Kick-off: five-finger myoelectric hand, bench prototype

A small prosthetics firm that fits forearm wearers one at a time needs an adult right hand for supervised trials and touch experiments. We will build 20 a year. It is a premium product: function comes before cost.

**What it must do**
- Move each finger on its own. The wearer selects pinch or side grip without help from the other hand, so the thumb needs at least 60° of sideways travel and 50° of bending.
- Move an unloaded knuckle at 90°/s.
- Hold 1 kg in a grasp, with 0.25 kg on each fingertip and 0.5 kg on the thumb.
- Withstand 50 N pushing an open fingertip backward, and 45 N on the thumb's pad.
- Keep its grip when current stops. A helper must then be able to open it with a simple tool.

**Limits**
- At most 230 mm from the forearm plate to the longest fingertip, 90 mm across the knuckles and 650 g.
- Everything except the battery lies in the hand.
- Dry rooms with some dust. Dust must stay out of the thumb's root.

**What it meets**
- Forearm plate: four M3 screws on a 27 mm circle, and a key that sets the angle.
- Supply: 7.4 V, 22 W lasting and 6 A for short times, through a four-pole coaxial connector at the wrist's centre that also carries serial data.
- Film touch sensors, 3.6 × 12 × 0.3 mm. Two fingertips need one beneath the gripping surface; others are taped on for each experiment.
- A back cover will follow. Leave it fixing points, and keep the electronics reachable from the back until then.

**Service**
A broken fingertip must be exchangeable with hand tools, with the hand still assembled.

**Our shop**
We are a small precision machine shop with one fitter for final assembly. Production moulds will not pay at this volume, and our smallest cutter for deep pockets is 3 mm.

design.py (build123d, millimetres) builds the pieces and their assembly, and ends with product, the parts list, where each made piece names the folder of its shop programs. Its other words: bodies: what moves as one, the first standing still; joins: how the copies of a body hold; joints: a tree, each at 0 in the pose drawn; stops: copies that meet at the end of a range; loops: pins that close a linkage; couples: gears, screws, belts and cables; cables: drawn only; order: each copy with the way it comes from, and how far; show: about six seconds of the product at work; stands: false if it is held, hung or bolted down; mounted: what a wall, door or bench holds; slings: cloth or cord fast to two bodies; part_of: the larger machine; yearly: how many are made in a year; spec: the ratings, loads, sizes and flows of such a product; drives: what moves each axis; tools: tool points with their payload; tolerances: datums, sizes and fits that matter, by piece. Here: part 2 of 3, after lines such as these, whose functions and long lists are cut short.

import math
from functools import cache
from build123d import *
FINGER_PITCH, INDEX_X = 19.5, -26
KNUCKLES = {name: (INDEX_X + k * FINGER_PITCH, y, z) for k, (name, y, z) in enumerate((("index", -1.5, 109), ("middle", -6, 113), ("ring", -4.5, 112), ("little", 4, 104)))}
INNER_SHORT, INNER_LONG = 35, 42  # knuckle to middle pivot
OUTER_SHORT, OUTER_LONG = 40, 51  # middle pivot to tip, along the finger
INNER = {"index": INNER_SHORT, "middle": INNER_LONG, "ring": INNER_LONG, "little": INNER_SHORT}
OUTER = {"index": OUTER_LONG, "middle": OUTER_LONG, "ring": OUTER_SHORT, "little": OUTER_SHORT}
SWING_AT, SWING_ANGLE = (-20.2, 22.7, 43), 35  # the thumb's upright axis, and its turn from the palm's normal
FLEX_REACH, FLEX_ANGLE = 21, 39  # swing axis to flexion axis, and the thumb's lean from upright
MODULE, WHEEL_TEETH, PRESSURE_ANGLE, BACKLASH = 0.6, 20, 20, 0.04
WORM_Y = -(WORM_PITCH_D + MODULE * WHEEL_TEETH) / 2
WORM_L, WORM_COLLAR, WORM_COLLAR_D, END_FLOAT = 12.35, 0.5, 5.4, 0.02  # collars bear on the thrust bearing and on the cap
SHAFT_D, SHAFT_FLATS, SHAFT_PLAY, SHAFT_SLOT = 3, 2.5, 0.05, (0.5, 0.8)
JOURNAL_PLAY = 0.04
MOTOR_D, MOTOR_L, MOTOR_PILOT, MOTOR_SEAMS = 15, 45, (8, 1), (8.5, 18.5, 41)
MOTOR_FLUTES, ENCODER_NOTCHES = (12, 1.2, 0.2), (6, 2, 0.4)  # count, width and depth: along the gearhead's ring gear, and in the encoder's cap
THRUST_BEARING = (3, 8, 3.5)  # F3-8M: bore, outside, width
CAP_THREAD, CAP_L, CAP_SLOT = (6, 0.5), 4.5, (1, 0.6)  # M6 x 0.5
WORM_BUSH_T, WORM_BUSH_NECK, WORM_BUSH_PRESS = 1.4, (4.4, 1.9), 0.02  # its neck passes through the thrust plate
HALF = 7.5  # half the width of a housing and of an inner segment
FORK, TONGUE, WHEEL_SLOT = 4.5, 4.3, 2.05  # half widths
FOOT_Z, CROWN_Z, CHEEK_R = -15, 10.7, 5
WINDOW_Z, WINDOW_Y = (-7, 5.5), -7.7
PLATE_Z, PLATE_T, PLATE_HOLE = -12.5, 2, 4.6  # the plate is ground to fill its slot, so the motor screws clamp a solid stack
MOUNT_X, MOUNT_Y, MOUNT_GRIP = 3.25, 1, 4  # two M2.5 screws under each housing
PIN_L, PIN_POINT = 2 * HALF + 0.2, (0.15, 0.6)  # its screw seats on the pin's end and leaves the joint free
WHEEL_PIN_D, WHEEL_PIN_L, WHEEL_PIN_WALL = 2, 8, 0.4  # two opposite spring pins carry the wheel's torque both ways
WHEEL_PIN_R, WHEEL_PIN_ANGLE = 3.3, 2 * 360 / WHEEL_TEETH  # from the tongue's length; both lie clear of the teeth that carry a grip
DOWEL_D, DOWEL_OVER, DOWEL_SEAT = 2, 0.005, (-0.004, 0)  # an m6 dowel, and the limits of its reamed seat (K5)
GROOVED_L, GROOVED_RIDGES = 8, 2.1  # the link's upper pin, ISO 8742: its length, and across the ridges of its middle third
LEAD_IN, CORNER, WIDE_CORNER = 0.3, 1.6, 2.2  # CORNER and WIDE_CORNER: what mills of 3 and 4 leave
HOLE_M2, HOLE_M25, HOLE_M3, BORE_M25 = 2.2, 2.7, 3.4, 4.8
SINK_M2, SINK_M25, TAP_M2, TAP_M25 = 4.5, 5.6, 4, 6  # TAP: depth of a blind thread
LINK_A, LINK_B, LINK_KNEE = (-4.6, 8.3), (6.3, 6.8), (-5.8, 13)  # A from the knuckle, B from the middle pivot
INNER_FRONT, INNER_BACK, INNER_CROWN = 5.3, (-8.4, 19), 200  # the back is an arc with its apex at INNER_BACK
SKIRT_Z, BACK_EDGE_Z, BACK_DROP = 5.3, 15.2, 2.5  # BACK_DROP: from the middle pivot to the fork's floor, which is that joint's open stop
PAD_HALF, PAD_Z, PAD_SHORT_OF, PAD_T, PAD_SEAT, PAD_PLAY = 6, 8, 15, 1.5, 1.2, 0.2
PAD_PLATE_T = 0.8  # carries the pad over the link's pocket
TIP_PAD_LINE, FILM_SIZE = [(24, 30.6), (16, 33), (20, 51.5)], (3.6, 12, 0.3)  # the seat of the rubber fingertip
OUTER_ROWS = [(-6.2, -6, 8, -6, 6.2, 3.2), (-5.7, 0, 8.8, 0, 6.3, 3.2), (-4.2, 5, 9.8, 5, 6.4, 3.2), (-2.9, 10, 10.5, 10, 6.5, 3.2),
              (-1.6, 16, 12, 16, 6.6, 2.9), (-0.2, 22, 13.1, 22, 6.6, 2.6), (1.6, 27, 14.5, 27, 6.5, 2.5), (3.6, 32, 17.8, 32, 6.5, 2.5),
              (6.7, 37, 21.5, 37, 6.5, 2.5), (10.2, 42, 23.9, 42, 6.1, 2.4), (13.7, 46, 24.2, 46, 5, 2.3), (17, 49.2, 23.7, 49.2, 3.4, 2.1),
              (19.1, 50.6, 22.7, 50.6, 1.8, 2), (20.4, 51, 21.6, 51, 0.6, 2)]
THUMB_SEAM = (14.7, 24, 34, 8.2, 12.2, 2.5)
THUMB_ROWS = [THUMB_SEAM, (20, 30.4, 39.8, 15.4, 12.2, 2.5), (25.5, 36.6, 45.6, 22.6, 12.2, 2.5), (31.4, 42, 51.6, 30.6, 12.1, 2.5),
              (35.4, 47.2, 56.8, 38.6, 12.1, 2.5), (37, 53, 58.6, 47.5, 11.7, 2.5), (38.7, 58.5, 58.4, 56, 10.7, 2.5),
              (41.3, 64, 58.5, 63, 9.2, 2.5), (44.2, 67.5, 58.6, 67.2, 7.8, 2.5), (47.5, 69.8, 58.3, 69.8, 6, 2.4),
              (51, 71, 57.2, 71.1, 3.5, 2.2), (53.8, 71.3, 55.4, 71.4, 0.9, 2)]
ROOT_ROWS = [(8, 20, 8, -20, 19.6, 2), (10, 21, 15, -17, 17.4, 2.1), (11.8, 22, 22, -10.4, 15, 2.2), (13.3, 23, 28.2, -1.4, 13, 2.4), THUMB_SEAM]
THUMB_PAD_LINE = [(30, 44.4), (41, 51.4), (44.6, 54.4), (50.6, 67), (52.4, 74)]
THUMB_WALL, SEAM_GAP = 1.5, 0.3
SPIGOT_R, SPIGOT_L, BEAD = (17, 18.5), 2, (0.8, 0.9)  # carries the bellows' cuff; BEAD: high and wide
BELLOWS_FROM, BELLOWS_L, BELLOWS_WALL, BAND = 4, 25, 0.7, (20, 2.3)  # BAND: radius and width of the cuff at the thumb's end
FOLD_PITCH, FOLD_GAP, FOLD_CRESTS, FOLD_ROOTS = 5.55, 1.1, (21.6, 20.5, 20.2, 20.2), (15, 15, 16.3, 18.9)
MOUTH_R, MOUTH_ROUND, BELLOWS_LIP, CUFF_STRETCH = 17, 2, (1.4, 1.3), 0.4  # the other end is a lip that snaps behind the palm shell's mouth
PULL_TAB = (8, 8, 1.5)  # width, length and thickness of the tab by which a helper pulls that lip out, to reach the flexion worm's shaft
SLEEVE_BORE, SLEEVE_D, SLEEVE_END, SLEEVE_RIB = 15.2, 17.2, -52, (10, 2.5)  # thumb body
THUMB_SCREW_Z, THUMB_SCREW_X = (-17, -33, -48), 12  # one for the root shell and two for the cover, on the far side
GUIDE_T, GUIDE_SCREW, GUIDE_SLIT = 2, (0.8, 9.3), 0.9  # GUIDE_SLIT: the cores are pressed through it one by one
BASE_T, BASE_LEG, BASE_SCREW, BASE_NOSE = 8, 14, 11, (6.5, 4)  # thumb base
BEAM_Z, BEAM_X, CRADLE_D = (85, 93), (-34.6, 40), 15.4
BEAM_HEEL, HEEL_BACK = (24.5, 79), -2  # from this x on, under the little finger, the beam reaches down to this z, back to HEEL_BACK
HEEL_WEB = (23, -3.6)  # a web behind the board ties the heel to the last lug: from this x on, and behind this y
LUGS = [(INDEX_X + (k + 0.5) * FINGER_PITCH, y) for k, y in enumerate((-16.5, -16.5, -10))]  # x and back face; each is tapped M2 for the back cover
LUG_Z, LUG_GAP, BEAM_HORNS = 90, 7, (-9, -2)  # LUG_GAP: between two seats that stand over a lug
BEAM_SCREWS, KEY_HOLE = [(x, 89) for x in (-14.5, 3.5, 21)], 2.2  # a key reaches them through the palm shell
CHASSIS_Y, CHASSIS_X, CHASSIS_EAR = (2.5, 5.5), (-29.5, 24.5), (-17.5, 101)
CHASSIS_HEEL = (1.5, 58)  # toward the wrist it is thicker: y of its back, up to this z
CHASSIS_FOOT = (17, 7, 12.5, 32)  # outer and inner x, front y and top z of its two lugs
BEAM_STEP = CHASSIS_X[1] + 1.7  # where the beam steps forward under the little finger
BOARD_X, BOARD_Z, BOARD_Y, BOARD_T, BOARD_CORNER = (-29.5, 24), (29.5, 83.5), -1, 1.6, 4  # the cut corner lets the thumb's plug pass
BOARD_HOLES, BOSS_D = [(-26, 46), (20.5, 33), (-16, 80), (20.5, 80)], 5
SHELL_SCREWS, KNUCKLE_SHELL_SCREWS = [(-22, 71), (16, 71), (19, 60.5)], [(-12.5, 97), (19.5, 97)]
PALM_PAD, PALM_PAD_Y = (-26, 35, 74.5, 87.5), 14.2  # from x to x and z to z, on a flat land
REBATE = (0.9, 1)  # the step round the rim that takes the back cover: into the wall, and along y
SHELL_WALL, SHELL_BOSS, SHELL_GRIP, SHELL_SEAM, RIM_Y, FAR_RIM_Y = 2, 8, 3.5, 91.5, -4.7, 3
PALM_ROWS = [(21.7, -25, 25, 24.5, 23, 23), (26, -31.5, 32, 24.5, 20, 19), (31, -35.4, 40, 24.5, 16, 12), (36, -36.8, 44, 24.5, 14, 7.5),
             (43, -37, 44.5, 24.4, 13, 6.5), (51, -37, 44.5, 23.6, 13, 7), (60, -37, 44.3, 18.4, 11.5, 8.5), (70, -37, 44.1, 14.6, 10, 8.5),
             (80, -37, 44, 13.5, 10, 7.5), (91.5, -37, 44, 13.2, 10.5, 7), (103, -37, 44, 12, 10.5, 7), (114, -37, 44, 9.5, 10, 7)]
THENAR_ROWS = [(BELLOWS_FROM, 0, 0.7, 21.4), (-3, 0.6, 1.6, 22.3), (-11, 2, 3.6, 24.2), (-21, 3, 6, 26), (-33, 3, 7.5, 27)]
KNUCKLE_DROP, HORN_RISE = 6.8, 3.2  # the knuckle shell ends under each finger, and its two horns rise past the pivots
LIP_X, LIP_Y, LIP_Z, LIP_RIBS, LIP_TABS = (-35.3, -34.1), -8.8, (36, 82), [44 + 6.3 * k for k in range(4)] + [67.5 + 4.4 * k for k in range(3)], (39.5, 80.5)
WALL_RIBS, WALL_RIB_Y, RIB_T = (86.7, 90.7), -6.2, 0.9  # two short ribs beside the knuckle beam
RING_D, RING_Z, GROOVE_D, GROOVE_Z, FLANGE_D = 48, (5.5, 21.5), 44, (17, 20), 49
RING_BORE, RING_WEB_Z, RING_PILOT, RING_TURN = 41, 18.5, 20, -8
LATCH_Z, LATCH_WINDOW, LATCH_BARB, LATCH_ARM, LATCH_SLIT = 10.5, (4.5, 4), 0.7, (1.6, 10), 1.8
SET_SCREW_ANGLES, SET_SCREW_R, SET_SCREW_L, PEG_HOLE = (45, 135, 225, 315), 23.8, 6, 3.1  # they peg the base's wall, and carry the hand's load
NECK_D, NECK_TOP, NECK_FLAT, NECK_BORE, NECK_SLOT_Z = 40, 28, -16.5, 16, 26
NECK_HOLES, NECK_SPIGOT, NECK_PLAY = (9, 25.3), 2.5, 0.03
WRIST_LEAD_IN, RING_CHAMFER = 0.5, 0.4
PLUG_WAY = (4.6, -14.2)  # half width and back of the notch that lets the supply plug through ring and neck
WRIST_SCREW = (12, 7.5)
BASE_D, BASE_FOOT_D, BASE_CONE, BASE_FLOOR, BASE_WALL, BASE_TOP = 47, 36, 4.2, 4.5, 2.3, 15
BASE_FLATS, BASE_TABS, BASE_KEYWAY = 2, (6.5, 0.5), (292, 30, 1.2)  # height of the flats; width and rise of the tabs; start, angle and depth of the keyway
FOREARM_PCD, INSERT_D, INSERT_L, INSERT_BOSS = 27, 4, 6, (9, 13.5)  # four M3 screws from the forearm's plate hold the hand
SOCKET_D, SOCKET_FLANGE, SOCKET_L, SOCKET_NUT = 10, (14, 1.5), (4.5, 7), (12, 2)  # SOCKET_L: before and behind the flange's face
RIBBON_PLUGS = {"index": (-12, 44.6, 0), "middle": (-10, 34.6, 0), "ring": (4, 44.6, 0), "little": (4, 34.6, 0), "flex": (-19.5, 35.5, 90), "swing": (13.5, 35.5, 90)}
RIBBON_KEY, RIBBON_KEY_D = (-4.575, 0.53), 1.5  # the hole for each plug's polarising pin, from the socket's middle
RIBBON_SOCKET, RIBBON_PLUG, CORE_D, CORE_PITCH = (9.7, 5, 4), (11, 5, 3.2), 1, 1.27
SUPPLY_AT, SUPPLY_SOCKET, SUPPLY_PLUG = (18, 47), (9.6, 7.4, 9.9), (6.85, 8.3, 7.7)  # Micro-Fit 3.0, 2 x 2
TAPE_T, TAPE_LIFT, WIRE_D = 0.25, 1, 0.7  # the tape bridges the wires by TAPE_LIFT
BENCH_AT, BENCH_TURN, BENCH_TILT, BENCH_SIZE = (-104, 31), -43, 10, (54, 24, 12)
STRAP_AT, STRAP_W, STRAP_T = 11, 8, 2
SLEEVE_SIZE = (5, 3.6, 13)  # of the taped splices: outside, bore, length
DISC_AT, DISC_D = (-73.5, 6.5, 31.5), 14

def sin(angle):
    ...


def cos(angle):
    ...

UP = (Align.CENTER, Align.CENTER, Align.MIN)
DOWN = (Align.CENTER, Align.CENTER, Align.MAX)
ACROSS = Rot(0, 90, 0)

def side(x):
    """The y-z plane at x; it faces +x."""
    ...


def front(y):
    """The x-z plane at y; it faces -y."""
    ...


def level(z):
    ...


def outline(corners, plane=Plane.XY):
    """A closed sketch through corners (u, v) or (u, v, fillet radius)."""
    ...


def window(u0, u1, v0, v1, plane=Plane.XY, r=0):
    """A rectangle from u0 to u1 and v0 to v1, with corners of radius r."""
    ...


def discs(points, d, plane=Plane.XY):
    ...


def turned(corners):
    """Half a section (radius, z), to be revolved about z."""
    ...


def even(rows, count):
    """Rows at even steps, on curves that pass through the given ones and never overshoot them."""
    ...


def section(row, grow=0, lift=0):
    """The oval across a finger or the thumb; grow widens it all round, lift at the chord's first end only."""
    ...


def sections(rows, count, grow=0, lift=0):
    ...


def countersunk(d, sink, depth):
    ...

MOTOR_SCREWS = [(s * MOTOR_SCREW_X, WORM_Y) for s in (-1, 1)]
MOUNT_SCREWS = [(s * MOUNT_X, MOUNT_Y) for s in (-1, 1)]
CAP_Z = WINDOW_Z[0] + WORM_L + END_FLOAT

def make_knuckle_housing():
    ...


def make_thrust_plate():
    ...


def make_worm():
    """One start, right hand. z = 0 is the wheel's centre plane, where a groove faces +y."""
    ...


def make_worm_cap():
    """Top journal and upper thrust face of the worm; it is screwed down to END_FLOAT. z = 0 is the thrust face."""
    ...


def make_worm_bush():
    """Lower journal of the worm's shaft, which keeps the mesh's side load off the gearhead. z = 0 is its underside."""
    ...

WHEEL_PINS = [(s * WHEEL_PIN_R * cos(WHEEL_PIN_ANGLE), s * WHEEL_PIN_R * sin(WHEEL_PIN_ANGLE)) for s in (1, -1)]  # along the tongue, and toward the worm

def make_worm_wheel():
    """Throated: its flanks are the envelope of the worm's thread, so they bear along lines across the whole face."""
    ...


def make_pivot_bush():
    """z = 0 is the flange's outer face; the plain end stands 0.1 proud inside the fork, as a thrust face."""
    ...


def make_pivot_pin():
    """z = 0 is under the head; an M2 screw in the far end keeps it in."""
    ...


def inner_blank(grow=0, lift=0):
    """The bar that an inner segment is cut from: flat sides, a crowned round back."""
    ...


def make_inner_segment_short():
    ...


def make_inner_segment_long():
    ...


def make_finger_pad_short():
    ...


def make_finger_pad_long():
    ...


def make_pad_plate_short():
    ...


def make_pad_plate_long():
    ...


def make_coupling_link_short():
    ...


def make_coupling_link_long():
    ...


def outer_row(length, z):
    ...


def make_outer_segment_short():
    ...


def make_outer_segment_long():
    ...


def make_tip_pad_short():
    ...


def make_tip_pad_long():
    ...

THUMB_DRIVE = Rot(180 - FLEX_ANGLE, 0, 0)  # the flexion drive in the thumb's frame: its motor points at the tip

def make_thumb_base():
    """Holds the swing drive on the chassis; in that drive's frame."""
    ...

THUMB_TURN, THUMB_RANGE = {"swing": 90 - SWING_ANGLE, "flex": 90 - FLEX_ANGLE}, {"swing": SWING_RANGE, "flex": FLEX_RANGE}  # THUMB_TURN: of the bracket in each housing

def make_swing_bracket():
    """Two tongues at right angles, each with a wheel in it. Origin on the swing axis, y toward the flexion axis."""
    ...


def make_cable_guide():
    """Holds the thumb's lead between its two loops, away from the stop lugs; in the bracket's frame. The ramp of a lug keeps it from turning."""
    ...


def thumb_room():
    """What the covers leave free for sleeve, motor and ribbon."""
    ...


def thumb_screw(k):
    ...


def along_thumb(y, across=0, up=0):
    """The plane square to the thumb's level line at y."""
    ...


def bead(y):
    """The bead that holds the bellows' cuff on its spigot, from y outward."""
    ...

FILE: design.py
@cache
def make_thumb_root_shell():
    mouth = ROOT_ROWS[0][0]
    with BuildPart() as hollow:
        loft(sections(ROOT_ROWS, 9, -THUMB_WALL - 0.4))
        with Locations(THUMB_DRIVE * Pos(0, 0, FOOT_Z - MOUNT_GRIP - 4)):  # above the screw heads it closes on the sleeve
            Box(60, 60, 30, align=DOWN, mode=Mode.SUBTRACT)
        with Locations(thumb_screw(0) * Pos(0, 0, SLEEVE_RIB[0] - THUMB_SCREW_X)):
            Cylinder(3.6, 12, align=UP, mode=Mode.SUBTRACT)  # boss
    with BuildPart() as root:
        loft(sections(ROOT_ROWS, 9))
        add(hollow.part, mode=Mode.SUBTRACT)
        with BuildSketch(along_thumb(mouth - SPIGOT_L)):
            Circle(SPIGOT_R[1])
            Circle(SPIGOT_R[0], mode=Mode.SUBTRACT)
        extrude(amount=SPIGOT_L + 0.8)
        add(bead(mouth - SPIGOT_L))
        add(thumb_room(), mode=Mode.SUBTRACT)
        with Locations(THUMB_DRIVE):  # lets the housing pass
            add(extrude(window(-HALF - 0.3, HALF + 0.3, WORM_Y - SLEEVE_D / 2 - 0.2, CHEEK_R + 0.3, level(FOOT_Z), 0.5) & discs([(0, 0.5)], 37.8, level(FOOT_Z)), 30, mode=Mode.PRIVATE), mode=Mode.SUBTRACT)
        with Locations(thumb_screw(0)):
            add(countersunk(HOLE_M2, SINK_M2, 3), mode=Mode.SUBTRACT)
    return root.part


def thumb_rows():
    y0, z0, y1, z1, *rest = THUMB_SEAM
    dy, dz = SEAM_GAP * sin(FLEX_ANGLE), SEAM_GAP * cos(FLEX_ANGLE)
    return [(y0 + dy, z0 + dz, y1 + dy, z1 + dz, *rest), *THUMB_ROWS[1:]]


@cache
def thumb_skin(grow=0):
    with BuildPart() as skin:
        loft(sections(thumb_rows(), 24, grow))
    return skin.part


def thumb_pad_side():
    first, *middle, last = THUMB_PAD_LINE
    return outline([first, *((*p, 6) for p in middle), last, (first[0], last[1])], Plane.YZ)


@cache
def make_thumb_cover():
    with BuildPart() as cover:
        add(thumb_skin())
        extrude(thumb_pad_side(), 15, both=True, mode=Mode.SUBTRACT)
        add(thumb_room(), mode=Mode.SUBTRACT)
        with Locations(thumb_screw(1), thumb_screw(2)):
            add(countersunk(HOLE_M2, SINK_M2, 3), mode=Mode.SUBTRACT)
    return cover.part


@cache
def make_thumb_pad():
    with BuildPart() as pad:
        add(thumb_skin())
        extrude(thumb_pad_side(), 15, both=True, mode=Mode.INTERSECT)
    return pad.part


def bellows_lines():
    """Outside and inside of the wall, as corners (radius, z, fillet): the lip behind the palm shell, four free folds, and the cuff with its groove for the bead."""
    t, gap, neck, cuff, (lip, lip_t) = BELLOWS_WALL, FOLD_GAP / 2, MOUTH_R + 0.1, SPIGOT_R[1] - CUFF_STRETCH, BELLOWS_LIP
    back, groove, band = -SHELL_WALL - 0.1, BELLOWS_L - SPIGOT_L, BELLOWS_L - BAND[1]
    outer = [(neck - 0.6, back - lip_t), (neck + lip, back - 0.4), (neck + lip, back), (neck, back)]
    inner = [(neck - 1, back - lip_t)]
    for k, (crest, before, after) in enumerate(zip(FOLD_CRESTS, (neck, *FOLD_ROOTS), FOLD_ROOTS)):
        z0, z1, first, last = k * FOLD_PITCH + gap, (k + 1) * FOLD_PITCH - gap, k == 0, k == len(FOLD_CRESTS) - 1
        outer += [(before, z0, 0.5), (crest, z0, 2.1), (crest, z1, 0.8 if last else 2.1), (after, z1, 0.3 if last else 0.5)]
        inner += [(neck - 1 if first else before - t, z0 + t, 1.2), (crest - t, z0 + t, 1.4), (crest - t, z1 - t, 0.3 if last else 1.4), (cuff, z1 - t, 0.9) if last else (after - t, z1 - t, 1.2)]
    outer += [(FOLD_ROOTS[-1], band - 0.4, 0.2), (BAND[0], band - 0.4, 0.5), (BAND[0], BELLOWS_L)]
    return outer, inner + [(cuff, groove), (SPIGOT_R[1] + BEAD[0] - 0.1, groove), (SPIGOT_R[1] + BEAD[0] - 0.1, groove + BEAD[1]), (cuff, groove + BEAD[1]), (cuff, BELLOWS_L)]


@cache
def make_thumb_bellows():
    outer, inner = bellows_lines()
    with BuildPart() as bellows:
        revolve(turned(outer + inner[::-1]), Axis.Z)
        wide, long, t = PULL_TAB
        root, end = FOLD_CRESTS[0] - 0.6, FOLD_CRESTS[0] + long
        extrude(outline([(-wide / 2, root), (wide / 2, root), (wide / 2, end, 2), (-wide / 2, end, 2)], level((FOLD_PITCH - t) / 2)), t)  # on the first fold, toward the wrist
    return bellows.part


# ================================================================ palm
THUMB_LINE = Pos(SWING_AT) * Rot(0, 0, SWING_ANGLE)
BEAM_MOUNTS = [(x + dx, y + dy, z + FOOT_Z) for x, y, z in KNUCKLES.values() for dx, dy in MOUNT_SCREWS]
HEEL_GRIP = KNUCKLES["little"][2] + FOOT_Z - BEAM_HEEL[1]
BASE_SCREWS = [(SWING_AT[0] - FOOT_Z + BASE_T / 2, SWING_AT[2] + s * BASE_SCREW) for s in (-1, 1)]


def beam_plan():
    """The beam from above: a cradle for each gearhead, lugs between them."""
    (x0, x1), face, little = BEAM_X, CHASSIS_Y[0], KNUCKLES["little"]
    steps = [(x + s * 5, y) for x, y in LUGS for s in (-1, 1)]
    nose = little[1] + CHEEK_R
    with BuildSketch(level(BEAM_Z[0])) as plan:
        add(outline([(x0, BEAM_HORNS[0]), (x0 + 6, BEAM_HORNS[0]), *steps, (x1 - 6, BEAM_HORNS[1]), (x1, BEAM_HORNS[1]), (x1, nose, 3),
                     (BEAM_STEP, nose, 1), (BEAM_STEP, face, CORNER), (x0, face, 1)]))
        with Locations(*[(x, y + WORM_Y - 10) for x, y, _ in KNUCKLES.values()]):
            SlotCenterToCenter(20, CRADLE_D, rotation=90, mode=Mode.SUBTRACT)
    return plan.sketch


def heel_plan():
    """The heel, and its web, which turns round the board's edge."""
    (x, y), cradle, far = HEEL_WEB, KNUCKLES["little"][0], BEAM_X[1] + 9
    with BuildSketch(level(BEAM_Z[0])) as plan:
        add(outline([(x, -20), (cradle, -20), (cradle, HEEL_BACK), (far, HEEL_BACK), (far, 20), (x, 20)]))
        add(window(0, BEAM_HEEL[0], y, 30, r=CORNER), mode=Mode.SUBTRACT)
    return plan.sketch


def beam_steps():
    """From x to x, and how high: a seat under each housing, and the lugs between them."""
    heights = [h for _, _, z in KNUCKLES.values() for h in (z + FOOT_Z, BEAM_Z[1])]
    gap = lambda seat: LUG_GAP if seat > BEAM_Z[1] else FINGER_PITCH - CRADLE_D
    edges = [BEAM_X[0] - 1, *(x + s * gap(heights[2 * k + 1 + s]) / 2 for k, (x, _) in enumerate(LUGS) for s in (-1, 1)), BEAM_X[1] + 1]
    return list(zip(edges, edges[1:], heights))


@cache
def make_knuckle_beam():
    with BuildPart() as beam:
        extrude(beam_plan(), max(z for *_, z in BEAM_MOUNTS) - BEAM_Z[0])
        extrude(beam_plan() & heel_plan(), BEAM_HEEL[1] - BEAM_Z[0])
        with BuildSketch(Plane.XZ):
            for x0, x1, z in beam_steps():
                add(window(x0, x1, z, z + 20))
        extrude(amount=25, both=True, mode=Mode.SUBTRACT)
        for x, y, z in BEAM_MOUNTS:
            extrude(discs([(x, y)], HOLE_M25, level(z)), -20, mode=Mode.SUBTRACT)
            if x < BEAM_HEEL[0]:
                extrude(discs([(x, y)], BORE_M25, level(z - MOUNT_GRIP)), -20, mode=Mode.SUBTRACT)
        for x, y in LUGS:
            extrude(discs([(x, LUG_Z)], 2, front(y)), -TAP_M2, mode=Mode.SUBTRACT)  # M2
        extrude(discs(BEAM_SCREWS, 2.5, front(CHASSIS_Y[0])), TAP_M25, mode=Mode.SUBTRACT)  # M2.5
    return beam.part


def chassis_plan(y):
    (x0, x1), (ear_x, ear_z), foot = CHASSIS_X, CHASSIS_EAR, CHASSIS_FOOT[0]
    return outline([(-foot, NECK_SLOT_Z), (foot, NECK_SLOT_Z), (foot, NECK_TOP + 1.5), (x1, NECK_TOP + 1.5, 3), (x1, ear_z, 3), (ear_x, ear_z, 3),
                    (ear_x, BEAM_Z[1], 3.2), (x0, BEAM_Z[1], 3), (x0, 40, 5), (-foot, NECK_TOP + 1.5, 3.2)], front(y))


@cache
def make_palm_chassis():
    (back, face), (outer, inner, toe, top) = CHASSIS_Y, CHASSIS_FOOT
    with BuildPart() as chassis:
        extrude(chassis_plan(face), face - CHASSIS_HEEL[0])
        extrude(window(-40, 40, CHASSIS_HEEL[1], 120, front(back)), 2, mode=Mode.SUBTRACT)
        for s in (-1, 1):
            extrude(outline([(s * inner, NECK_SLOT_Z), (s * (outer - 0.5), NECK_SLOT_Z), (s * (outer - 0.5), top, 1), (s * inner, top, 1)], front(toe)), toe - face)
        extrude(discs(BOARD_HOLES, BOSS_D, front(back)), back - BOARD_Y)
        extrude(discs(BOARD_HOLES, 2, front(face)), face - BOARD_Y, mode=Mode.SUBTRACT)  # M2
        extrude(discs(SHELL_SCREWS + KNUCKLE_SHELL_SCREWS, 2.5, front(face)), face - CHASSIS_HEEL[0], mode=Mode.SUBTRACT)  # M2.5
        extrude(discs([(s * WRIST_SCREW[0], WRIST_SCREW[1]) for s in (-1, 1)], 3, level(NECK_SLOT_Z)), top - NECK_SLOT_Z, mode=Mode.SUBTRACT)  # M3
        with Locations(*[Pos(x, face, z) * Rot(-90, 0, 0) for x, z in BEAM_SCREWS], *[Pos(x, CHASSIS_HEEL[0], z) * Rot(90, 0, 0) for x, z in BASE_SCREWS]):
            add(countersunk(HOLE_M25, SINK_M25, face - CHASSIS_HEEL[0]), mode=Mode.SUBTRACT)
    return chassis.part


@cache
def palm_body(wall=0):
    """The palm with the ball of the thumb; with wall, the room inside it."""
    rows = even(PALM_ROWS, 20)
    faces = []
    for k, (z, x0, x1, y, r0, r1) in enumerate(rows):
        a, b = rows[max(k - 1, 0)], rows[min(k + 1, len(rows) - 1)]
        w0, w1, wy = (wall * math.hypot(1, (b[i] - a[i]) / (b[0] - a[0])) for i in (1, 2, 3))
        faces.append(outline([(x0 + w0, RIM_Y - 8 - wall), (x1 - w1, RIM_Y - 8 - wall), (x1 - w1, y - wy, r1 - max(w1, wy)), (x0 + w0, y - wy, r0 - max(w0, wy))], level(z)))
    with BuildPart() as ball:
        loft([discs([(0, 0)], 2 * (r - wall), along_thumb(y - wall * (k == 0), across, up)) for k, (y, across, up, r) in enumerate(THENAR_ROWS)])
        if not wall:
            fillet(ball.faces().sort_by(Axis.Y)[-1].edges(), MOUTH_ROUND)
    with BuildPart() as body:
        loft(faces)
        with Locations(THUMB_LINE):
            add(ball.part)
    return body.part


def shell_bosses(screws):
    with BuildPart() as bosses:
        extrude(discs(screws, SHELL_BOSS, front(CHASSIS_Y[1])), -20)
    return bosses.part


@cache
def whole_shell():
    """Palm shell and knuckle shell before they are parted at the seam."""
    screws = SHELL_SCREWS + KNUCKLE_SHELL_SCREWS
    with BuildPart() as room:
        add(palm_body(SHELL_WALL))
        add(shell_bosses(screws), mode=Mode.SUBTRACT)
        extrude(window(-50, 50, -30, 50, level(PALM_ROWS[0][0] + SHELL_WALL)), -9, mode=Mode.SUBTRACT)
    with BuildPart() as shell:
        add(palm_body())
        add(room.part, mode=Mode.SUBTRACT)
        extrude(outline([(-50, RIM_Y), (0, RIM_Y), (0, FAR_RIM_Y), (50, FAR_RIM_Y), (50, -40), (-50, -40)]), 120, mode=Mode.SUBTRACT)  # open to the back
        with BuildPart(mode=Mode.PRIVATE) as rebate:
            for x0, x1, rim in ((-50, 0, RIM_Y), (0, 50, FAR_RIM_Y)):
                extrude(window(x0, x1, rim - 1, rim + REBATE[1], level(NECK_TOP - 2)), 100)
            add(palm_body(REBATE[0]), mode=Mode.SUBTRACT)
        add(rebate.part, mode=Mode.SUBTRACT)
        extrude(discs(screws, HOLE_M25 + 0.2, front(0)), -30, mode=Mode.SUBTRACT)
        extrude(discs(screws, BORE_M25 + 0.3, front(CHASSIS_Y[1] + SHELL_GRIP)), -30, mode=Mode.SUBTRACT)
    return shell.part


def palm_pad_plan(play=0, plane=Plane.XY):
    x0, x1, z0, z1 = PALM_PAD
    return window(x0 + play, x1 - play, z0 + play, z1 - play, plane, 4)


def make_palm_pad():
    with BuildPart() as pad:
        extrude(palm_pad_plan(), PAD_T)
    return pad.part


@cache
def make_palm_shell():
    wall_x = PALM_ROWS[-1][1]
    with BuildPart() as shell:
        add(whole_shell())
        extrude(window(-50, 50, -30, 50, level(SHELL_SEAM - SEAM_GAP / 2)), 30, mode=Mode.SUBTRACT)
        with BuildSketch(level(0)):  # closes round the neck
            with Locations((0, -10)):
                SlotCenterToCenter(20, NECK_D + 0.6, rotation=90)
        extrude(amount=NECK_TOP + 0.3, mode=Mode.SUBTRACT)
        with BuildPart(mode=Mode.PRIVATE) as mouth:
            extrude(discs([(0, 0)], 2 * MOUTH_R, along_thumb(BELLOWS_FROM - SHELL_WALL - 0.5)), 9)
        with Locations(THUMB_LINE):
            add(mouth.part, mode=Mode.SUBTRACT)
        extrude(palm_pad_plan(-PAD_PLAY, front(PALM_PAD_Y)), SHELL_WALL - 0.2)  # land for the pad
        extrude(discs(BEAM_SCREWS, KEY_HOLE, front(CHASSIS_Y[1])), -20, mode=Mode.SUBTRACT)
        # the ribbed lip and two catches that take the back cover
        extrude(window(*LIP_X, LIP_Y, RIM_Y + 3, level(LIP_Z[0])), LIP_Z[1] - LIP_Z[0])
        for z in LIP_RIBS:
            extrude(window(wall_x + 0.5, LIP_X[1], LIP_Y, RIM_Y + 1, level(z - RIB_T / 2)), RIB_T)
        for z in WALL_RIBS:
            extrude(window(wall_x + 0.5, BEAM_X[0] - 0.3, WALL_RIB_Y, RIM_Y + 3, level(z - RIB_T / 2)), RIB_T)
        for z in LIP_TABS:
            extrude(outline([(wall_x + 0.6, RIM_Y + 1), (wall_x + 0.6, LIP_Y + 1), (wall_x + 1.6, LIP_Y - 0.8), (LIP_X[1], LIP_Y - 0.8), (LIP_X[1], RIM_Y + 1)], level(z - 1.5)), 3)
    return shell.part


@cache
def make_knuckle_shell():
    reach = HALF + 0.8
    edge = [(x + s * reach, z - KNUCKLE_DROP) for x, _, z in KNUCKLES.values() for s in (-1, 1)]
    with BuildPart() as shell:
        add(whole_shell())
        extrude(window(-60, 60, -30, 60, level(SHELL_SEAM + SEAM_GAP / 2)), -80, mode=Mode.SUBTRACT)
        extrude(outline([(edge[0][0], 120), *edge, (edge[-1][0], 120)], front(30)), 50, mode=Mode.SUBTRACT)  # clears the closed fingers
        for name, x in (("index", -50), ("little", KNUCKLES["little"][0] + reach - 0.1)):  # the horns cover the outer pivots
            _, y, z = KNUCKLES[name]
            rim = RIM_Y if x < 0 else FAR_RIM_Y
            extrude(outline([(rim - 1, z - 2), (rim + 0.6, z + HORN_RISE, 1.5), (y + 5, z + HORN_RISE, 3), (y + 11.5, z - KNUCKLE_DROP + 0.5), (30, z - KNUCKLE_DROP + 0.5), (30, 120), (rim - 1, 120)], side(x)),
                    15.8, mode=Mode.SUBTRACT)
    return shell.part


def board_plan():
    (x0, x1), (z0, z1) = BOARD_X, BOARD_Z
    return [(x0 + 2 * BOARD_CORNER, z0), (x1, z0), (x1, z1), (x0, z1), (x0, z0 + 2 * BOARD_CORNER)]


@cache
def make_main_board():
    """The board's x and y are the hand's x and z; its parts face the back."""
    with BuildPart() as board:
        extrude(outline(board_plan()), BOARD_T)
        with Locations(*BOARD_HOLES):
            Hole(HOLE_M2 / 2)
        with Locations(*[Pos(x, z) * Rot(0, 0, -turn) * Pos(RIBBON_KEY) for x, z, turn in RIBBON_PLUGS.values()]):
            Hole(RIBBON_KEY_D / 2)
    return board.part


# ================================================================ wrist
WRIST_SCREWS = [(i * WRIST_SCREW[0], j * WRIST_SCREW[1]) for j in (1, -1) for i in (-1, 1)]
RING_HOLES = [(x * cos(RING_TURN) + y * sin(RING_TURN), y * cos(RING_TURN) - x * sin(RING_TURN)) for x, y in WRIST_SCREWS]
INSERTS = [(FOREARM_PCD / 2 * cos(angle), FOREARM_PCD / 2 * sin(angle)) for angle in SET_SCREW_ANGLES]


def radial(angle, r):
    """A place on the wrist at latch height, whose z points outward."""
    return Rot(0, 0, angle) * Pos(r, 0, LATCH_Z) * Rot(0, 90, 0)


def plug_way(plane):
    half, back = PLUG_WAY
    return window(-half, half, back, 0, plane, WIDE_CORNER)


@cache
def make_wrist_neck():
    top, pilot = RING_Z[1], (RING_PILOT - NECK_PLAY) / 2
    with BuildPart() as neck:
        revolve(turned([(NECK_BORE / 2, top - NECK_SPIGOT), (pilot - WRIST_LEAD_IN, top - NECK_SPIGOT), (pilot, top - NECK_SPIGOT + WRIST_LEAD_IN), (pilot, top), (NECK_D / 2, top),
                        (NECK_D / 2, NECK_TOP), (NECK_BORE / 2, NECK_TOP)]), Axis.Z)
        extrude(window(-25, 25, -25, NECK_FLAT, level(top)), 9, mode=Mode.SUBTRACT)
        extrude(window(-25, 25, CHASSIS_HEEL[0] - NECK_PLAY, CHASSIS_FOOT[2] + NECK_PLAY, level(NECK_SLOT_Z)), 9, mode=Mode.SUBTRACT)  # takes the chassis' foot
        extrude(discs(WRIST_SCREWS[:2], HOLE_M3, level(top)), 9, mode=Mode.SUBTRACT)
        extrude(discs(WRIST_SCREWS[2:], 3, level(top)), 9, mode=Mode.SUBTRACT)  # M3
        extrude(discs([(s * NECK_HOLES[0], NECK_HOLES[1]) for s in (-1, 1)], 2, front(NECK_FLAT)), -TAP_M2, mode=Mode.SUBTRACT)  # M2, for the back cover
        with Locations(*[Pos(s * NECK_HOLES[0], NECK_FLAT, NECK_HOLES[1]) * Rot(90, 0, 0) for s in (-1, 1)]):
            add(countersunk(2, 2 + 2 * RING_CHAMFER, 1), mode=Mode.SUBTRACT)
        extrude(plug_way(level(NECK_TOP)), -12, mode=Mode.SUBTRACT)
    return neck.part


@cache
def make_wrist_ring():
    (z0, z1), (g0, g1), r, bore, pilot = RING_Z, GROOVE_Z, RING_D / 2, RING_BORE / 2, RING_PILOT / 2
    with BuildPart() as ring:
        revolve(turned([(bore + WRIST_LEAD_IN, z0), (r - LEAD_IN, z0), (r, z0 + LEAD_IN), (r, g0), (GROOVE_D / 2, g0), (GROOVE_D / 2, g1), (FLANGE_D / 2, g1), (FLANGE_D / 2, z1),
                        (pilot + WRIST_LEAD_IN, z1), (pilot, z1 - WRIST_LEAD_IN), (pilot, RING_WEB_Z), (bore, RING_WEB_Z), (bore, z0 + WRIST_LEAD_IN)]), Axis.Z)
        w, h = LATCH_WINDOW
        for plane in (Plane.XZ, Plane.YZ):
            extrude(window(-w / 2, w / 2, LATCH_Z - h / 2, LATCH_Z + h / 2, plane), 30, both=True, mode=Mode.SUBTRACT)
        with Locations(*[radial(angle, r) for angle in SET_SCREW_ANGLES]):
            add(countersunk(3, 3 + 2 * RING_CHAMFER, 5), mode=Mode.SUBTRACT)  # M3
        with BuildPart(mode=Mode.PRIVATE) as bevel:
            loft([window(-w / 2 - grow, w / 2 + grow, LATCH_Z - h / 2 - grow, LATCH_Z + h / 2 + grow, side(r - RING_CHAMFER + grow), grow) for grow in (0.05, 2 * RING_CHAMFER)])
        with PolarLocations(0, 4):
            add(bevel.part, mode=Mode.SUBTRACT)
        extrude(plug_way(level(z1).rotated((0, 0, -RING_TURN))), RING_WEB_Z - z1, mode=Mode.SUBTRACT)
        extrude(discs(RING_HOLES, HOLE_M3, level(RING_WEB_Z)), z1 - RING_WEB_Z, mode=Mode.SUBTRACT)
    return ring.part

@cache
def make_wrist_base():
    seat, (w, h), (arm_t, arm_l) = RING_BORE / 2 - 0.2, LATCH_WINDOW, LATCH_ARM
    low, top, inside = LATCH_Z - h / 2 + 0.2, LATCH_Z + h / 2 - 0.2, seat - BASE_WALL
    recess = SOCKET_FLANGE[0] / 2 + 2
    with BuildPart() as slits:  # each latch is an arm that lies along the wall
        extrude(window(13, 25, -w / 2 - LATCH_SLIT, arm_l, level(low - LATCH_SLIT)), LATCH_SLIT)
        extrude(window(13, 25, -w / 2 - LATCH_SLIT, -w / 2 + 0.2, level(low)), h)
        extrude(window(13, 25, -w / 2 - LATCH_SLIT, arm_l, level(top)), BASE_TOP - top)
        with BuildSketch(level(low)):
            Circle(seat - arm_t)
            add(window(10, 25, -w / 2, arm_l), mode=Mode.INTERSECT)
        extrude(amount=h)
    with BuildPart() as barb:  # its underside slopes at 45 degrees, so the base pulls off by hand once the set screws are out
        extrude(outline([(seat - 0.8, low), (seat + 0.2, low), (seat + 0.2 + LATCH_BARB, low + LATCH_BARB), (seat + 0.2 + LATCH_BARB, low + 1.6), (seat - 0.2, top), (seat - 0.8, top)], Plane.XZ),
                w / 2 - 0.3, both=True)
    with BuildPart() as base:
        revolve(turned([(recess, 0), (BASE_FOOT_D / 2, 0), (BASE_D / 2, BASE_CONE), (BASE_D / 2, RING_Z[0]), (seat, RING_Z[0]), (seat, BASE_TOP - WRIST_LEAD_IN),
                        (seat - WRIST_LEAD_IN, BASE_TOP), (inside, BASE_TOP), (inside, BASE_FLOOR), (SOCKET_D / 2 + 0.2, BASE_FLOOR), (SOCKET_D / 2 + 0.2, SOCKET_NUT[1]), (recess, SOCKET_NUT[1])]), Axis.Z)
        with PolarLocations(0, 4):
            add(slits.part, mode=Mode.SUBTRACT)
            add(barb.part)
            with Locations((seat, 0, BASE_CONE)):
                Box(BASE_D / 2 + BASE_TABS[1] - seat - 0.2, BASE_TABS[0], RING_Z[0] - BASE_CONE, align=(Align.MIN, Align.CENTER, Align.MIN))
        extrude(discs(INSERTS, INSERT_BOSS[0], level(BASE_FLOOR)), INSERT_BOSS[1] - BASE_FLOOR)
        extrude(discs(INSERTS, INSERT_D), INSERT_L + 1.5, mode=Mode.SUBTRACT)
        with Locations(*[radial(angle, SET_SCREW_R - SET_SCREW_L) for angle in SET_SCREW_ANGLES]):
            Cylinder(PEG_HOLE / 2, SET_SCREW_L, align=UP, mode=Mode.SUBTRACT)  # blind: each set screw seats on its floor
        with PolarLocations(BASE_FOOT_D / 2, 4, start_angle=SET_SCREW_ANGLES[0]):
            Box(7, 24, BASE_FLATS, align=(Align.MIN, Align.CENTER, Align.MIN), mode=Mode.SUBTRACT)
        start, angle, deep = BASE_KEYWAY  # clocks it in the forearm's socket
        revolve(outline([(BASE_FOOT_D / 2 - deep, 0), (BASE_D / 2 + 1, 0), (BASE_D / 2 + 1, BASE_CONE), (BASE_D / 2 - deep, BASE_CONE)], Plane.XZ.rotated((0, 0, start))), Axis.Z, angle, mode=Mode.SUBTRACT)
    return base.part


# ================================================================ bought pieces
def ring(bore, outside, z0, z1):
    with BuildPart() as part:
        revolve(turned([(bore / 2, z0), (outside / 2, z0), (outside / 2, z1), (bore / 2, z1)]), Axis.Z)
    return part.part


def hex_socket(across, z):
    with BuildSketch(level(z)) as socket:
        RegularPolygon(across / 2, 6, major_radius=False)
    return socket.sketch


def shank(d, length):
    return [(0, -length), (0.38 * d, -length), (d / 2, 0.12 * d - length)]


@cache
def make_cap_screw(d, length):  # ISO 4762
    head, key = {1.6: (3, 1.5), 2: (3.8, 1.5), 2.5: (4.5, 2), 3: (5.5, 2.5)}[d]
    with BuildPart() as screw:
        revolve(turned([*shank(d, length), (d / 2, 0), (head / 2, 0), (head / 2, 0.9 * d), (head / 2 - 0.08 * d, d), (0, d)]), Axis.Z)
        extrude(hex_socket(key, d), -0.55 * d, mode=Mode.SUBTRACT)
    return screw.part


@cache
def make_countersunk_screw(d, length):  # ISO 10642
    head, key = {2: (4.48, 1.3), 2.5: (5.6, 1.5)}[d]
    with BuildPart() as screw:
        revolve(turned([*shank(d, length), (d / 2, (d - head) / 2), (head / 2, 0), (0, 0)]), Axis.Z)
        extrude(hex_socket(key, 0), -0.44 * d, mode=Mode.SUBTRACT)
    return screw.part


@cache
def make_pan_screw():  # ISO 7045 M2 x 5
    with BuildPart() as screw:
        revolve(turned([*shank(2, 5), (1, 0), (2, 0), (2, 0.72), (1.75, 1.25), (1.2, 1.6), (0, 1.6)]), Axis.Z)
        with Locations((0, 0, 1.6)):
            Box(2, 0.5, 0.9, align=DOWN, mode=Mode.SUBTRACT)
            Box(0.5, 2, 0.9, align=DOWN, mode=Mode.SUBTRACT)
    return screw.part


def make_set_screw():  # ISO 4026 M3 x 6
    with BuildPart() as screw:
        revolve(turned([*shank(3, SET_SCREW_L), (1.5, 0), (0, 0)]), Axis.Z)
        extrude(hex_socket(1.5, 0), -2, mode=Mode.SUBTRACT)
    return screw.part


def make_insert():  # heat-set insert M3 x 6
    return ring(3, INSERT_D, -INSERT_L, 0)


@cache
def make_wheel_pin():  # ISO 8752 2 x 8, as fitted; its slot faces -y, in the line of the load
    with BuildPart() as pin:
        Cylinder(WHEEL_PIN_D / 2, WHEEL_PIN_L)
        chamfer(pin.edges().filter_by(GeomType.CIRCLE), 0.2)
        Hole(WHEEL_PIN_D / 2 - WHEEL_PIN_WALL)
        Box(0.24, WHEEL_PIN_D, WHEEL_PIN_L, align=(Align.CENTER, Align.MAX, Align.CENTER), mode=Mode.SUBTRACT)
    return pin.part


@cache
def make_plain_dowel(d, length):  # ISO 8734
    with BuildPart() as dowel:
        Cylinder(d / 2, length, align=UP)
        chamfer(dowel.edges().filter_by(GeomType.CIRCLE), 0.15)
    return dowel.part


@cache
def make_grooved_dowel():  # ISO 8742 2 x 8: three centre grooves lock it in the link's eye, and its plain ends turn in the nylon
    with BuildPart() as dowel:
        Cylinder(DOWEL_D / 2, GROOVED_L)
        chamfer(dowel.edges().filter_by(GeomType.CIRCLE), 0.2)
        Cylinder(GROOVED_RIDGES / 2, GROOVED_L / 3)
        with BuildSketch():
            with PolarLocations(DOWEL_D / 2, 3):
                Rectangle(0.3, 0.3, rotation=45)
        extrude(amount=GROOVED_L / 6, both=True, mode=Mode.SUBTRACT)
    return dowel.part


def make_gearmotor():
    """Faulhaber 1524 SR with encoder and 15A gearhead; z = 0 is its mounting face."""
    with BuildPart() as motor:
        Cylinder(MOTOR_D / 2, MOTOR_L, align=DOWN)
        chamfer(motor.edges().sort_by(Axis.Z)[0], 0.5)
        Cylinder(MOTOR_PILOT[0] / 2 - 0.02, MOTOR_PILOT[1], align=UP)
        for z in MOTOR_SEAMS:
            add(ring(MOTOR_D - 0.4, MOTOR_D + 1, -z - 0.15, -z + 0.15), mode=Mode.SUBTRACT)
        for (count, wide, deep), top, foot in ((MOTOR_FLUTES, *MOTOR_SEAMS[:2]), (ENCODER_NOTCHES, MOTOR_SEAMS[2], MOTOR_SEAMS[2] + 2)):
            with BuildSketch(level(-top)):
                with PolarLocations(MOTOR_D / 2, count, 180 / count):
                    Rectangle(2 * deep, wide)
            extrude(amount=top - foot, mode=Mode.SUBTRACT)
        extrude(discs([(0, 0)], SHAFT_D + 0.06, level(MOTOR_PILOT[1])), -7, mode=Mode.SUBTRACT)
        extrude(discs([(x, 0) for x, _ in MOTOR_SCREWS], 1.6), -5.5, mode=Mode.SUBTRACT)
    return motor.part


def make_gearmotor_shaft():
    """The gearhead's long output shaft: two flats for the worm, a round journal in the cap, and a slot by which a screwdriver opens a dead hand"""
    flats, journal, end = WINDOW_Z[0] - 0.3 - FOOT_Z, WINDOW_Z[0] + WORM_L - 0.5 - FOOT_Z, CAP_Z + CAP_L - CAP_SLOT[1] - FOOT_Z
    r, top = SHAFT_D / 2, (SHAFT_FLATS - JOURNAL_PLAY) / 2
    with BuildPart() as shaft:
        revolve(turned([(0, -5.9), (r, -5.9), (r, journal - 0.6), (top, journal), (top, end - LEAD_IN), (top - LEAD_IN, end), (0, end)]), Axis.Z)
        for s in (-1, 1):
            extrude(window(s * SHAFT_FLATS / 2, s * 2, -2, 2, level(flats)), journal - flats, mode=Mode.SUBTRACT)
        with Locations((0, 0, end)):
            Box(SHAFT_D, *SHAFT_SLOT, align=DOWN, mode=Mode.SUBTRACT)
    return shaft.part


def make_thrust_bearing_seat():
    return ring(THRUST_BEARING[0] + 0.2, THRUST_BEARING[1], 0, 1.1)


def make_thrust_bearing_race():
    bore, outside, width = THRUST_BEARING
    with BuildPart() as race:
        revolve(turned([(bore / 2, 2.4), (bore / 2 + 0.4, 2.4), (bore / 2 + 0.4, 1.1), (outside / 2 - 0.4, 1.1), (outside / 2 - 0.4, 2.4), (outside / 2 - 0.1, 2.4),
                        (outside / 2 - 0.1, width), (bore / 2, width)]), Axis.Z)
    return race.part


CONTACTS = [((k - 2.5) * CORE_PITCH, (k % 2 - 0.5) * 2 * CORE_PITCH) for k in range(6)]  # TE Micro-MaTch, 1.27 mm staggered


def make_ribbon_socket():
    with BuildPart() as socket:
        Box(*RIBBON_SOCKET, align=UP)
        with Locations((0, 0, RIBBON_SOCKET[2])):
            Box(7.6, 3.2, 3, align=DOWN, mode=Mode.SUBTRACT)
    return socket.part


def make_ribbon_plug():
    with BuildPart() as plug:
        Box(*RIBBON_PLUG, align=UP)
        Box(7.6, 3.26, 2.8, align=DOWN)  # the contacts grip
        with Locations(*[(x, y, RIBBON_PLUG[2]) for x, y in CONTACTS]):
            Box(0.9, 0.7, 0.7, align=DOWN, mode=Mode.SUBTRACT)
        with Locations(*[(s * RIBBON_PLUG[0] / 2, 0, 1.2) for s in (-1, 1)]):
            Box(1.4, 2.2, 3, align=UP, mode=Mode.SUBTRACT)
    return plug.part


def make_supply_socket():  # Molex Micro-Fit 3.0
    with BuildPart() as socket:
        Box(*SUPPLY_SOCKET, align=UP)
        with Locations((0, 0, SUPPLY_SOCKET[2])):
            Box(6, 5.6, 6.5, align=DOWN, mode=Mode.SUBTRACT)
    return socket.part


def make_supply_plug():
    with BuildPart() as plug:
        Box(*SUPPLY_PLUG, align=UP)
        Box(6, 5.66, 6.3, align=DOWN)
    return plug.part


def make_wrist_socket():
    """Four concentric contacts; it goes in from inside, with its leads on. z = 0 is its flange's face."""
    before, behind = SOCKET_L
    with BuildPart() as socket:
        Cylinder(SOCKET_FLANGE[0] / 2, SOCKET_FLANGE[1], align=UP)
        extrude(discs([(0, 0)], SOCKET_D, level(-before)), before + behind)
        extrude(discs([(0, 0)], 5, level(-before)), 8, mode=Mode.SUBTRACT)
    return socket.part


def make_socket_nut():  # thin panel nut M10 x 0.75
    across, t = SOCKET_NUT
    with BuildPart() as nut:
        extrude(hex_socket(across, 0), t)
        revolve(turned([(SOCKET_D / 2, 0), (0.6 * across, 0), (0.6 * across, t - 0.7), (0.49 * across, t), (SOCKET_D / 2, t)]), Axis.Z, mode=Mode.INTERSECT)
    return nut.part


def inner_wrap(z0, z1, y, t, lift):
    with BuildPart() as wrap:
        add(inner_blank(t, lift))
        extrude(window(-9, 9, -12, y, level(z0)), z1 - z0, mode=Mode.INTERSECT)
        add(inner_blank(0.01, lift), mode=Mode.SUBTRACT)
    return wrap.part


FILM_Z, INNER_TAPE_Z = (15.8, 21.5), 22.5


def make_knuckle_film_sensor():
    return inner_wrap(*FILM_Z, 2, 0.2, 0)


def make_inner_tape(length):
    return inner_wrap(INNER_TAPE_Z, min(length - BACK_DROP - 1.5, INNER_TAPE_Z + 11), -2.8, TAPE_T, TAPE_LIFT)


def outer_tapes(length):
    return (15.3, 22.5), (length - 10, length - 4.5)


def make_outer_tape(length, k):
    z0, z1 = outer_tapes(length)[k]
    rows = [outer_row(length, z0 - 1 + (z1 - z0 + 2) * i / 4) for i in range(5)]
    a, b = outer_row(length, z0), outer_row(length, z1)
    with BuildPart() as tape:
        loft([section(row, TAPE_T + 0.1, TAPE_LIFT * (1 + k * 0.5)) for row in rows])
        extrude(outline([(-9, z0), ((a[0] + a[2]) / 2 - 0.8, z0), ((b[0] + b[2]) / 2 - 0.8, z1), (-9, z1)], Plane.YZ), 9, both=True, mode=Mode.INTERSECT)
        loft([section(row, 0.03, TAPE_LIFT * (1 + k * 0.5)) for row in rows], mode=Mode.SUBTRACT)
        extrude(window(-9, -5, -9, 30, level(0)), length, mode=Mode.SUBTRACT)
    return tape.part


MOTOR_TAPE_Z = (-44, -30)


def make_motor_tape():
    with BuildPart() as tape:
        with BuildSketch(level(MOTOR_TAPE_Z[0])):
            with Locations((0, WORM_Y)):
                SlotCenterToCenter(2 * TAPE_LIFT + 0.6, MOTOR_D + 2 * TAPE_T, rotation=90)
                SlotCenterToCenter(2 * TAPE_LIFT + 0.6, MOTOR_D + 0.02, rotation=90, mode=Mode.SUBTRACT)
            add(window(-9, 9, -20, WORM_Y + 0.5), mode=Mode.INTERSECT)
        extrude(amount=MOTOR_TAPE_Z[1] - MOTOR_TAPE_Z[0])
    return tape.part


THUMB_TAPES = [[(50.5, 32.4), (46.7, 36.9), (41.3, 30.7), (44.8, 25.7)], [(39.4, 21), (31.4, 17.6), (31.8, 11.4), (33.4, 10), (40, 18)]]


def make_thumb_sensor(k):
    with BuildPart() as patch:
        add(thumb_skin(0.4))
        extrude(outline(THUMB_TAPES[k], side(-1)), -14, mode=Mode.INTERSECT)
        add(thumb_skin(0.02), mode=Mode.SUBTRACT)
    return patch.part


def make_tip_sensor():
    """A film tail with the sensing spot at its end; z = 0 is where its wires are soldered."""
    with BuildPart() as sensor:
        Box(3, 0.9, 8, align=DOWN)
        with Locations((0, 0, -8)):
            Box(3.6, 0.6, 4, align=DOWN)
    return sensor.part


def make_pad_sensor():
    """The same film, under the pad of a short outer segment"""
    with BuildPart() as sensor:
        Box(*FILM_SIZE, align=(Align.CENTER, Align.MIN, Align.MAX))
    return sensor.part


def make_piezo_disc():
    with BuildPart() as disc:
        Cylinder(DISC_D / 2, 0.3, align=UP)
        Cylinder(DISC_D / 2 - 1.2, 0.55, align=UP)
    return disc.part


def make_splice_sleeve():
    return ring(SLEEVE_SIZE[1], SLEEVE_SIZE[0], -SLEEVE_SIZE[2] / 2, SLEEVE_SIZE[2] / 2)


def make_bench_module():
    with BuildPart() as module:
        Box(*BENCH_SIZE, align=UP)
        fillet(module.edges().filter_by(Axis.X), 3)
    return module.part


STRAP_DROP = (BENCH_SIZE[0] / 2 + STRAP_AT - STRAP_W / 2) * math.tan(math.radians(BENCH_TILT))


def make_bench_strap():
    _, w, h = BENCH_SIZE
    with BuildPart() as strap:
        extrude(window(-w / 2 - STRAP_T, w / 2 + STRAP_T, -STRAP_DROP, h + STRAP_T, Plane.YZ, 3 + STRAP_T), STRAP_W / 2, both=True)
        extrude(window(-w / 2, w / 2, STRAP_T - STRAP_DROP, h, Plane.YZ, 3), STRAP_W, both=True, mode=Mode.SUBTRACT)
    return strap.part


# ================================================================ where everything stands
FINGERS = list(KNUCKLES)
SENSING = FINGERS[1:]
THUMB = THUMB_LINE * Pos(0, FLEX_REACH, 0)
DRIVE = {**{name: Pos(at) for name, at in KNUCKLES.items()}, "swing": Location(Plane(SWING_AT, x_dir=(0, 0, 1), z_dir=(-1, 0, 0))), "flex": THUMB * THUMB_DRIVE}
TURN = dict.fromkeys(FINGERS, 0) | THUMB_TURN  # of each wheel in its housing
MIDDLE = {name: DRIVE[name] * Pos(0, 0, INNER[name]) for name in FINGERS}
PIVOTS = [*DRIVE.values(), *MIDDLE.values()]
WORM_AXIS = {name: at * Pos(0, WORM_Y, 0) for name, at in DRIVE.items()}
WORM = {name: at * Rot(0, 0, -WHEEL_TEETH * TURN[name]) for name, at in WORM_AXIS.items()}
WHEEL = {name: at * Rot(-TURN[name], 0, 0) * Location(Plane((0, 0, 0), x_dir=(0, 0, 1), z_dir=(1, 0, 0))) for name, at in DRIVE.items()}
PAD_PLATE = {name: DRIVE[name] * Pos(0, INNER_FRONT - PAD_SEAT + PAD_PLATE_T, 0) * Rot(90, 0, 0) for name in FINGERS}
BOARD = Pos(0, BOARD_Y, 0) * Rot(90, 0, 0)
PLUG = {name: BOARD * Pos(x, z, BOARD_T) * Rot(0, 0, turn) for name, (x, z, turn) in RIBBON_PLUGS.items()}
SUPPLY = BOARD * Pos(*SUPPLY_AT, BOARD_T)
WRIST = Rot(0, 0, RING_TURN)
BENCH = Pos(*BENCH_AT, BENCH_SIZE[0] / 2 * sin(BENCH_TILT)) * Rot(0, 0, BENCH_TURN) * Rot(0, -BENCH_TILT, 0)
DISC = Pos(DISC_AT) * Rot(0, 0, BENCH_TURN) * Rot(90, 0, 0)
TIP_SENSOR = MIDDLE["middle"] * Pos(-2.5, OUTER_ROWS[-1][0] + 5.5, OUTER_LONG - 0.8) * Rot(20, 0, 0)  # it hangs on its wires

# taped splices in the sensor harness: middle and direction
SPLICES = [((-21.5, -21, 100), (4, -2, -9)), ((1.5, -24, 101), (4, -1, -9)), ((-1, -26, 45), (1, -1, -9)), ((28, -25, 43), (4, -1, -9)), ((-9, -33.5, 39), (-9, 0, -4.5))]


def with_size(sizes, size, fingers=FINGERS):
    return [name for name in fingers if sizes[name] == size]


if __name__ == "__main__":
    housing, plate, worm, wheel, bush, pin = make_knuckle_housing(), make_thrust_plate(), make_worm(), make_worm_wheel(), make_pivot_bush(), make_pivot_pin()
    motor, shaft, seat, race = make_gearmotor(), make_gearmotor_shaft(), make_thrust_bearing_seat(), make_thrust_bearing_race()
    socket, plug, insert = make_ribbon_socket(), make_ribbon_plug(), make_insert()
    set_screw, film, motor_tape = make_set_screw(), make_knuckle_film_sensor(), make_motor_tape()
    sleeve, pad_sensor = make_splice_sleeve(), make_pad_sensor()
    assembly = Compound(children=[
        WRIST * make_wrist_base(),  # Wrist base-1
        WRIST * make_wrist_ring(),  # Wrist ring-1
        Pos(0, 0, 0) * make_wrist_neck(),  # Wrist neck-1
        Pos(0, 0, BASE_FLOOR) * make_wrist_socket(),  # Wrist socket-1
        Pos(0, 0, SOCKET_NUT[1]) * Rot(180, 0, 0) * make_socket_nut(),  # Socket nut-1
        *[WRIST * Pos(x, y, 0) * Rot(180, 0, 0) * insert for x, y in INSERTS],  # Forearm insert
        *[WRIST * radial(angle, SET_SCREW_R) * set_screw for angle in SET_SCREW_ANGLES],  # Wrist set screw
        *[Pos(x, y, RING_WEB_Z) * Rot(180, 0, 0) * make_cap_screw(3, 12) for x, y in WRIST_SCREWS[:2]],  # Chassis screw
        *[Pos(x, y, RING_WEB_Z) * Rot(180, 0, 0) * make_cap_screw(3, 8) for x, y in WRIST_SCREWS[2:]],  # Neck screw
        Pos(0, 0, 0) * make_palm_chassis(),  # Palm chassis-1
        Pos(0, 0, 0) * make_knuckle_beam(),  # Knuckle beam-1
        *[Pos(x, CHASSIS_Y[1], z) * Rot(-90, 0, 0) * make_countersunk_screw(2.5, 8) for x, z in BEAM_SCREWS],  # Frame screw
        *[Pos(x, CHASSIS_HEEL[0], z) * Rot(90, 0, 0) * make_countersunk_screw(2.5, 8) for x, z in BASE_SCREWS],  # Frame screw
        Pos(0, 0, 0) * make_palm_shell(),  # Palm shell-1
        Pos(0, 0, 0) * make_knuckle_shell(),  # Knuckle shell-1
        Pos(0, PALM_PAD_Y + PAD_T, 0) * Rot(90, 0, 0) * make_palm_pad(),  # Palm pad-1
        *[Pos(x, CHASSIS_Y[1] + SHELL_GRIP, z) * Rot(-90, 0, 0) * make_cap_screw(2.5, 6) for x, z in SHELL_SCREWS + KNUCKLE_SHELL_SCREWS],  # Shell screw
        BOARD * make_main_board(),  # Main board-1
        *[BOARD * Pos(x, z, BOARD_T) * make_pan_screw() for x, z in BOARD_HOLES],  # Board screw
        *[at * socket for at in PLUG.values()],  # Ribbon socket
        *[at * Pos(0, 0, RIBBON_SOCKET[2]) * plug for at in PLUG.values()],  # Ribbon plug
        SUPPLY * make_supply_socket(),  # Supply socket-1
        SUPPLY * Pos(0, 0, SUPPLY_SOCKET[2]) * make_supply_plug(),  # Supply plug-1
        *[at * housing for at in DRIVE.values()],  # Knuckle housing
        *[at * Pos(0, 0, PLATE_Z) * plate for at in DRIVE.values()],  # Thrust plate
        *[at * Pos(0, 0, FOOT_Z) * motor for at in WORM_AXIS.values()],  # Gearmotor
        *[at * Pos(0, 0, FOOT_Z) * shaft for at in WORM.values()],  # Gearmotor shaft
        *[at * worm for at in WORM.values()],  # Worm
        *[at * Pos(0, 0, PLATE_Z + PLATE_T) * seat for at in WORM_AXIS.values()],  # Thrust bearing seat
        *[at * Pos(0, 0, PLATE_Z + PLATE_T) * race for at in WORM.values()],  # Thrust bearing race
        *[at * Pos(0, 0, CAP_Z) * make_worm_cap() for at in WORM_AXIS.values()],  # Worm cap with thread lock
        *[at * Pos(0, 0, PLATE_Z - WORM_BUSH_T) * make_worm_bush() for at in WORM_AXIS.values()],  # Worm bush
        *[at * Pos(x, y, WINDOW_Z[0]) * make_cap_screw(1.6, 12) for at in DRIVE.values() for x, y in MOTOR_SCREWS],  # Motor screw
        *[at * Pos(x, y, FOOT_Z - MOUNT_GRIP) * Rot(180, 0, 0) * make_cap_screw(2.5, 10) for name, at in DRIVE.items() if name != "little" for x, y in MOUNT_SCREWS],  # Housing screw
        *[DRIVE["little"] * Pos(x, y, FOOT_Z - HEEL_GRIP) * Rot(180, 0, 0) * make_cap_screw(2.5, 16) for x, y in MOUNT_SCREWS],  # Long housing screw
        *[at * wheel for at in WHEEL.values()],  # Worm wheel
        *[at * Pos(x, y) * Rot(0, 0, WHEEL_PIN_ANGLE) * make_wheel_pin() for at in WHEEL.values() for x, y in WHEEL_PINS],  # Wheel pin
        *[at * Pos(s * HALF, 0, 0) * Rot(0, -90 * s, 0) * bush for at in PIVOTS for s in (-1, 1)],  # Pivot bush
        *[at * Pos(-PIN_L / 2, 0, 0) * ACROSS * Rot(0, 0, 40) * pin for at in PIVOTS],  # Pivot pin
        *[at * Pos(PIN_L / 2, 0, 0) * ACROSS * make_pan_screw() for at in PIVOTS],  # Pivot screw with thread lock
        *[DRIVE[name] * make_inner_segment_short() for name in with_size(INNER, INNER_SHORT)],  # Finger inner segment short
        *[DRIVE[name] * make_inner_segment_long() for name in with_size(INNER, INNER_LONG)],  # Finger inner segment long
        *[PAD_PLATE[name] * make_pad_plate_short() for name in with_size(INNER, INNER_SHORT)],  # Pad plate short
        *[PAD_PLATE[name] * make_pad_plate_long() for name in with_size(INNER, INNER_LONG)],  # Pad plate long
        *[PAD_PLATE[name] * Pos(0, 0, -PAD_T) * make_finger_pad_short() for name in with_size(INNER, INNER_SHORT)],  # Grip pad short
        *[PAD_PLATE[name] * Pos(0, 0, -PAD_T) * make_finger_pad_long() for name in with_size(INNER, INNER_LONG)],  # Grip pad long
        *[DRIVE[name] * make_coupling_link_short() for name in with_size(INNER, INNER_SHORT)],  # Coupling link short
        *[DRIVE[name] * make_coupling_link_long() for name in with_size(INNER, INNER_LONG)],  # Coupling link long
        *[MIDDLE[name] * make_outer_segment_short() for name in with_size(OUTER, OUTER_SHORT)],  # Finger outer segment short
        *[MIDDLE[name] * make_outer_segment_long() for name in with_size(OUTER, OUTER_LONG)],  # Finger outer segment long
        *[MIDDLE[name] * make_tip_pad_short() for name in with_size(OUTER, OUTER_SHORT)],  # Fingertip pad short
        *[MIDDLE[name] * make_tip_pad_long() for name in with_size(OUTER, OUTER_LONG)],  # Fingertip pad long
        *[DRIVE[name] * Pos(-8, *LINK_A) * ACROSS * make_plain_dowel(DOWEL_D + DOWEL_OVER, 16) for name in FINGERS],  # Stirrup dowel
        *[MIDDLE[name] * Pos(0, *LINK_B) * ACROSS * make_grooved_dowel() for name in FINGERS],  # Link dowel
        DRIVE["swing"] * make_thumb_base(),  # Thumb base-1
        THUMB_LINE * make_swing_bracket(),  # Swing bracket-1
        THUMB_LINE * make_cable_guide(),  # Cable guide-1
        THUMB_LINE * Pos(*GUIDE_SCREW, -TONGUE - GUIDE_T) * Rot(180, 0, 0) * make_pan_screw(),  # Guide screw-1
